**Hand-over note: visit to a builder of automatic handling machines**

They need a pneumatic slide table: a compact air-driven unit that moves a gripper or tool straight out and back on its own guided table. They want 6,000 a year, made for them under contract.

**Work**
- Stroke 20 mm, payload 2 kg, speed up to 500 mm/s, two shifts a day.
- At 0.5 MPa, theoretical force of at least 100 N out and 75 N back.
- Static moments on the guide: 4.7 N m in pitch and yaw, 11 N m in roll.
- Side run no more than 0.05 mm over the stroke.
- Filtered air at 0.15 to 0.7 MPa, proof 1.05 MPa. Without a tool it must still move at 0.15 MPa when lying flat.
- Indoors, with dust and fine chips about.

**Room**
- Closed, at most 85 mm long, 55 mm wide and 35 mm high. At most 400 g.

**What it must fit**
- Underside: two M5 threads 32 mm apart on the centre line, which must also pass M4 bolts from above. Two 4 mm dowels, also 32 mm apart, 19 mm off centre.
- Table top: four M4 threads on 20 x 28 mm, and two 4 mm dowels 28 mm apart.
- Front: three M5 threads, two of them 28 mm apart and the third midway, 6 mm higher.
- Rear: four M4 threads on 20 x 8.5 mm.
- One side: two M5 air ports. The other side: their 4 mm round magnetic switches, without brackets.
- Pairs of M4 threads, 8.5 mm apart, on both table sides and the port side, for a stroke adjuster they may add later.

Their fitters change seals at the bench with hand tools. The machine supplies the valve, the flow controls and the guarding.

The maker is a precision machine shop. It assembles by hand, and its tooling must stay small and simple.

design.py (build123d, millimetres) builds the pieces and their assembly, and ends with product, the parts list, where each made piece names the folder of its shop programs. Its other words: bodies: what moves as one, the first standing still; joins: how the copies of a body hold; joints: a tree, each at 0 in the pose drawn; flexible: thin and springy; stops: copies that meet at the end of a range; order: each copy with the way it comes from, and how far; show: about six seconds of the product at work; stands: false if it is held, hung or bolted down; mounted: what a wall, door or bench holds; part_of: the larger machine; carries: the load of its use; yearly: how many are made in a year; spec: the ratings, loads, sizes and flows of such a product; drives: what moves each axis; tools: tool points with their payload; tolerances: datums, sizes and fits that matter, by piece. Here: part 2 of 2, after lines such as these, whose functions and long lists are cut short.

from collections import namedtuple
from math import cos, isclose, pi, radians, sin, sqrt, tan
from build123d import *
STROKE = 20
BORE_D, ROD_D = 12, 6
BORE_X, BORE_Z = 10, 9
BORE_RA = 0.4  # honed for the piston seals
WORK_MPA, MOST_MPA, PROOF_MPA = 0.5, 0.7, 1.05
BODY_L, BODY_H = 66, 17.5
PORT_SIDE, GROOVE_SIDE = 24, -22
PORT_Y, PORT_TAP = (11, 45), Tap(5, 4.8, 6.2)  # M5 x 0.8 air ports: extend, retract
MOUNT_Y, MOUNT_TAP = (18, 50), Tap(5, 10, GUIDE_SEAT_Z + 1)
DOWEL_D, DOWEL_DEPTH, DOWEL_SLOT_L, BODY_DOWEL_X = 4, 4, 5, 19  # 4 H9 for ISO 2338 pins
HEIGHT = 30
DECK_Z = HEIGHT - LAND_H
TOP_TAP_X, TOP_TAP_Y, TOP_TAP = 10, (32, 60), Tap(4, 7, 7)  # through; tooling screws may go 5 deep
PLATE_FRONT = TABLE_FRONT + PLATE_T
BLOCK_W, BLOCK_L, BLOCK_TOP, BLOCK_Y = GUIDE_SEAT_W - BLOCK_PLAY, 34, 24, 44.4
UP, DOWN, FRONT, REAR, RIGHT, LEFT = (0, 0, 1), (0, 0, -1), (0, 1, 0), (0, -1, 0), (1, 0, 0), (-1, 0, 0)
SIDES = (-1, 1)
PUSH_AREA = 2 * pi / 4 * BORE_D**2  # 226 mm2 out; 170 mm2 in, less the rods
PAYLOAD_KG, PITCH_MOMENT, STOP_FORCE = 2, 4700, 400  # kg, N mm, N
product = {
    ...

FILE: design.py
    # Sizes and roughness hold for the finished pieces, after anodising or hardening
    "tolerances": {
        "Body": {"features": [*[{"at": [side * BORE_X, BODY_L / 2, BORE_Z], "d": BORE_D, "size": "H9", "ra": BORE_RA} for side in SIDES],
                              {"at": [BODY_DOWEL_X, MOUNT_Y[1], DOWEL_DEPTH / 2], "d": DOWEL_D, "size": "H9"}]},
        "Table": {"features": [{"at": [0, TOP_TAP_Y[1], DECK_Z - DOWEL_DEPTH / 2], "d": DOWEL_D, "size": "H9"}]},
    },
    "show": [{"move": {"slide": to}, "seconds": seconds} for to, seconds in ((STROKE, 1.4), (STROKE, 0.6), (0, 1.4), (0, 0.4), (STROKE, 0.6), (STROKE, 0.8), (0, 0.6))],
    "carries": [{"on": ["Table-1"], "newtons": round(PAYLOAD_KG * 9.81)}],
    "stands": False,
    "mounted": ["Body-1"],
    "part_of": "automatic handling machine",  # which guards the gap behind the end plate, and dumps the air to stop
    "spec": {
        "size": [PORT_SIDE - GROOVE_SIDE, PLATE_FRONT, HEIGHT],
        "grams": 335,
        "mates": [["Body-1", "M5"], ["Table-1", "M4"], ["End plate-1", "M5"]],
        "loads": [{"in": "Body-1", "bar": 10 * PROOF_MPA}, {"joint": "slide", "newtons": round(PUSH_AREA * MOST_MPA)},
                  {"on": "End plate-1", "newtons": round(PITCH_MOMENT / (PLATE_FRONT - BLOCK_Y)), "way": DOWN, "at": [0, PLATE_FRONT, DECK_Z]},
                  {"on": "Table-1", "newtons": STOP_FORCE, "way": REAR, "at": [0, sum(TOP_TAP_Y) / 2, HEIGHT]}],
        "flows": [{"of": "air", "bar": 10 * MOST_MPA, "in": [PORT_SIDE - 1, y, BORE_Z], "out": [-BORE_X, y, BORE_Z + (BORE_D + ROD_D) / 4], "bore": 2} for y in PORT_Y],
    },
}
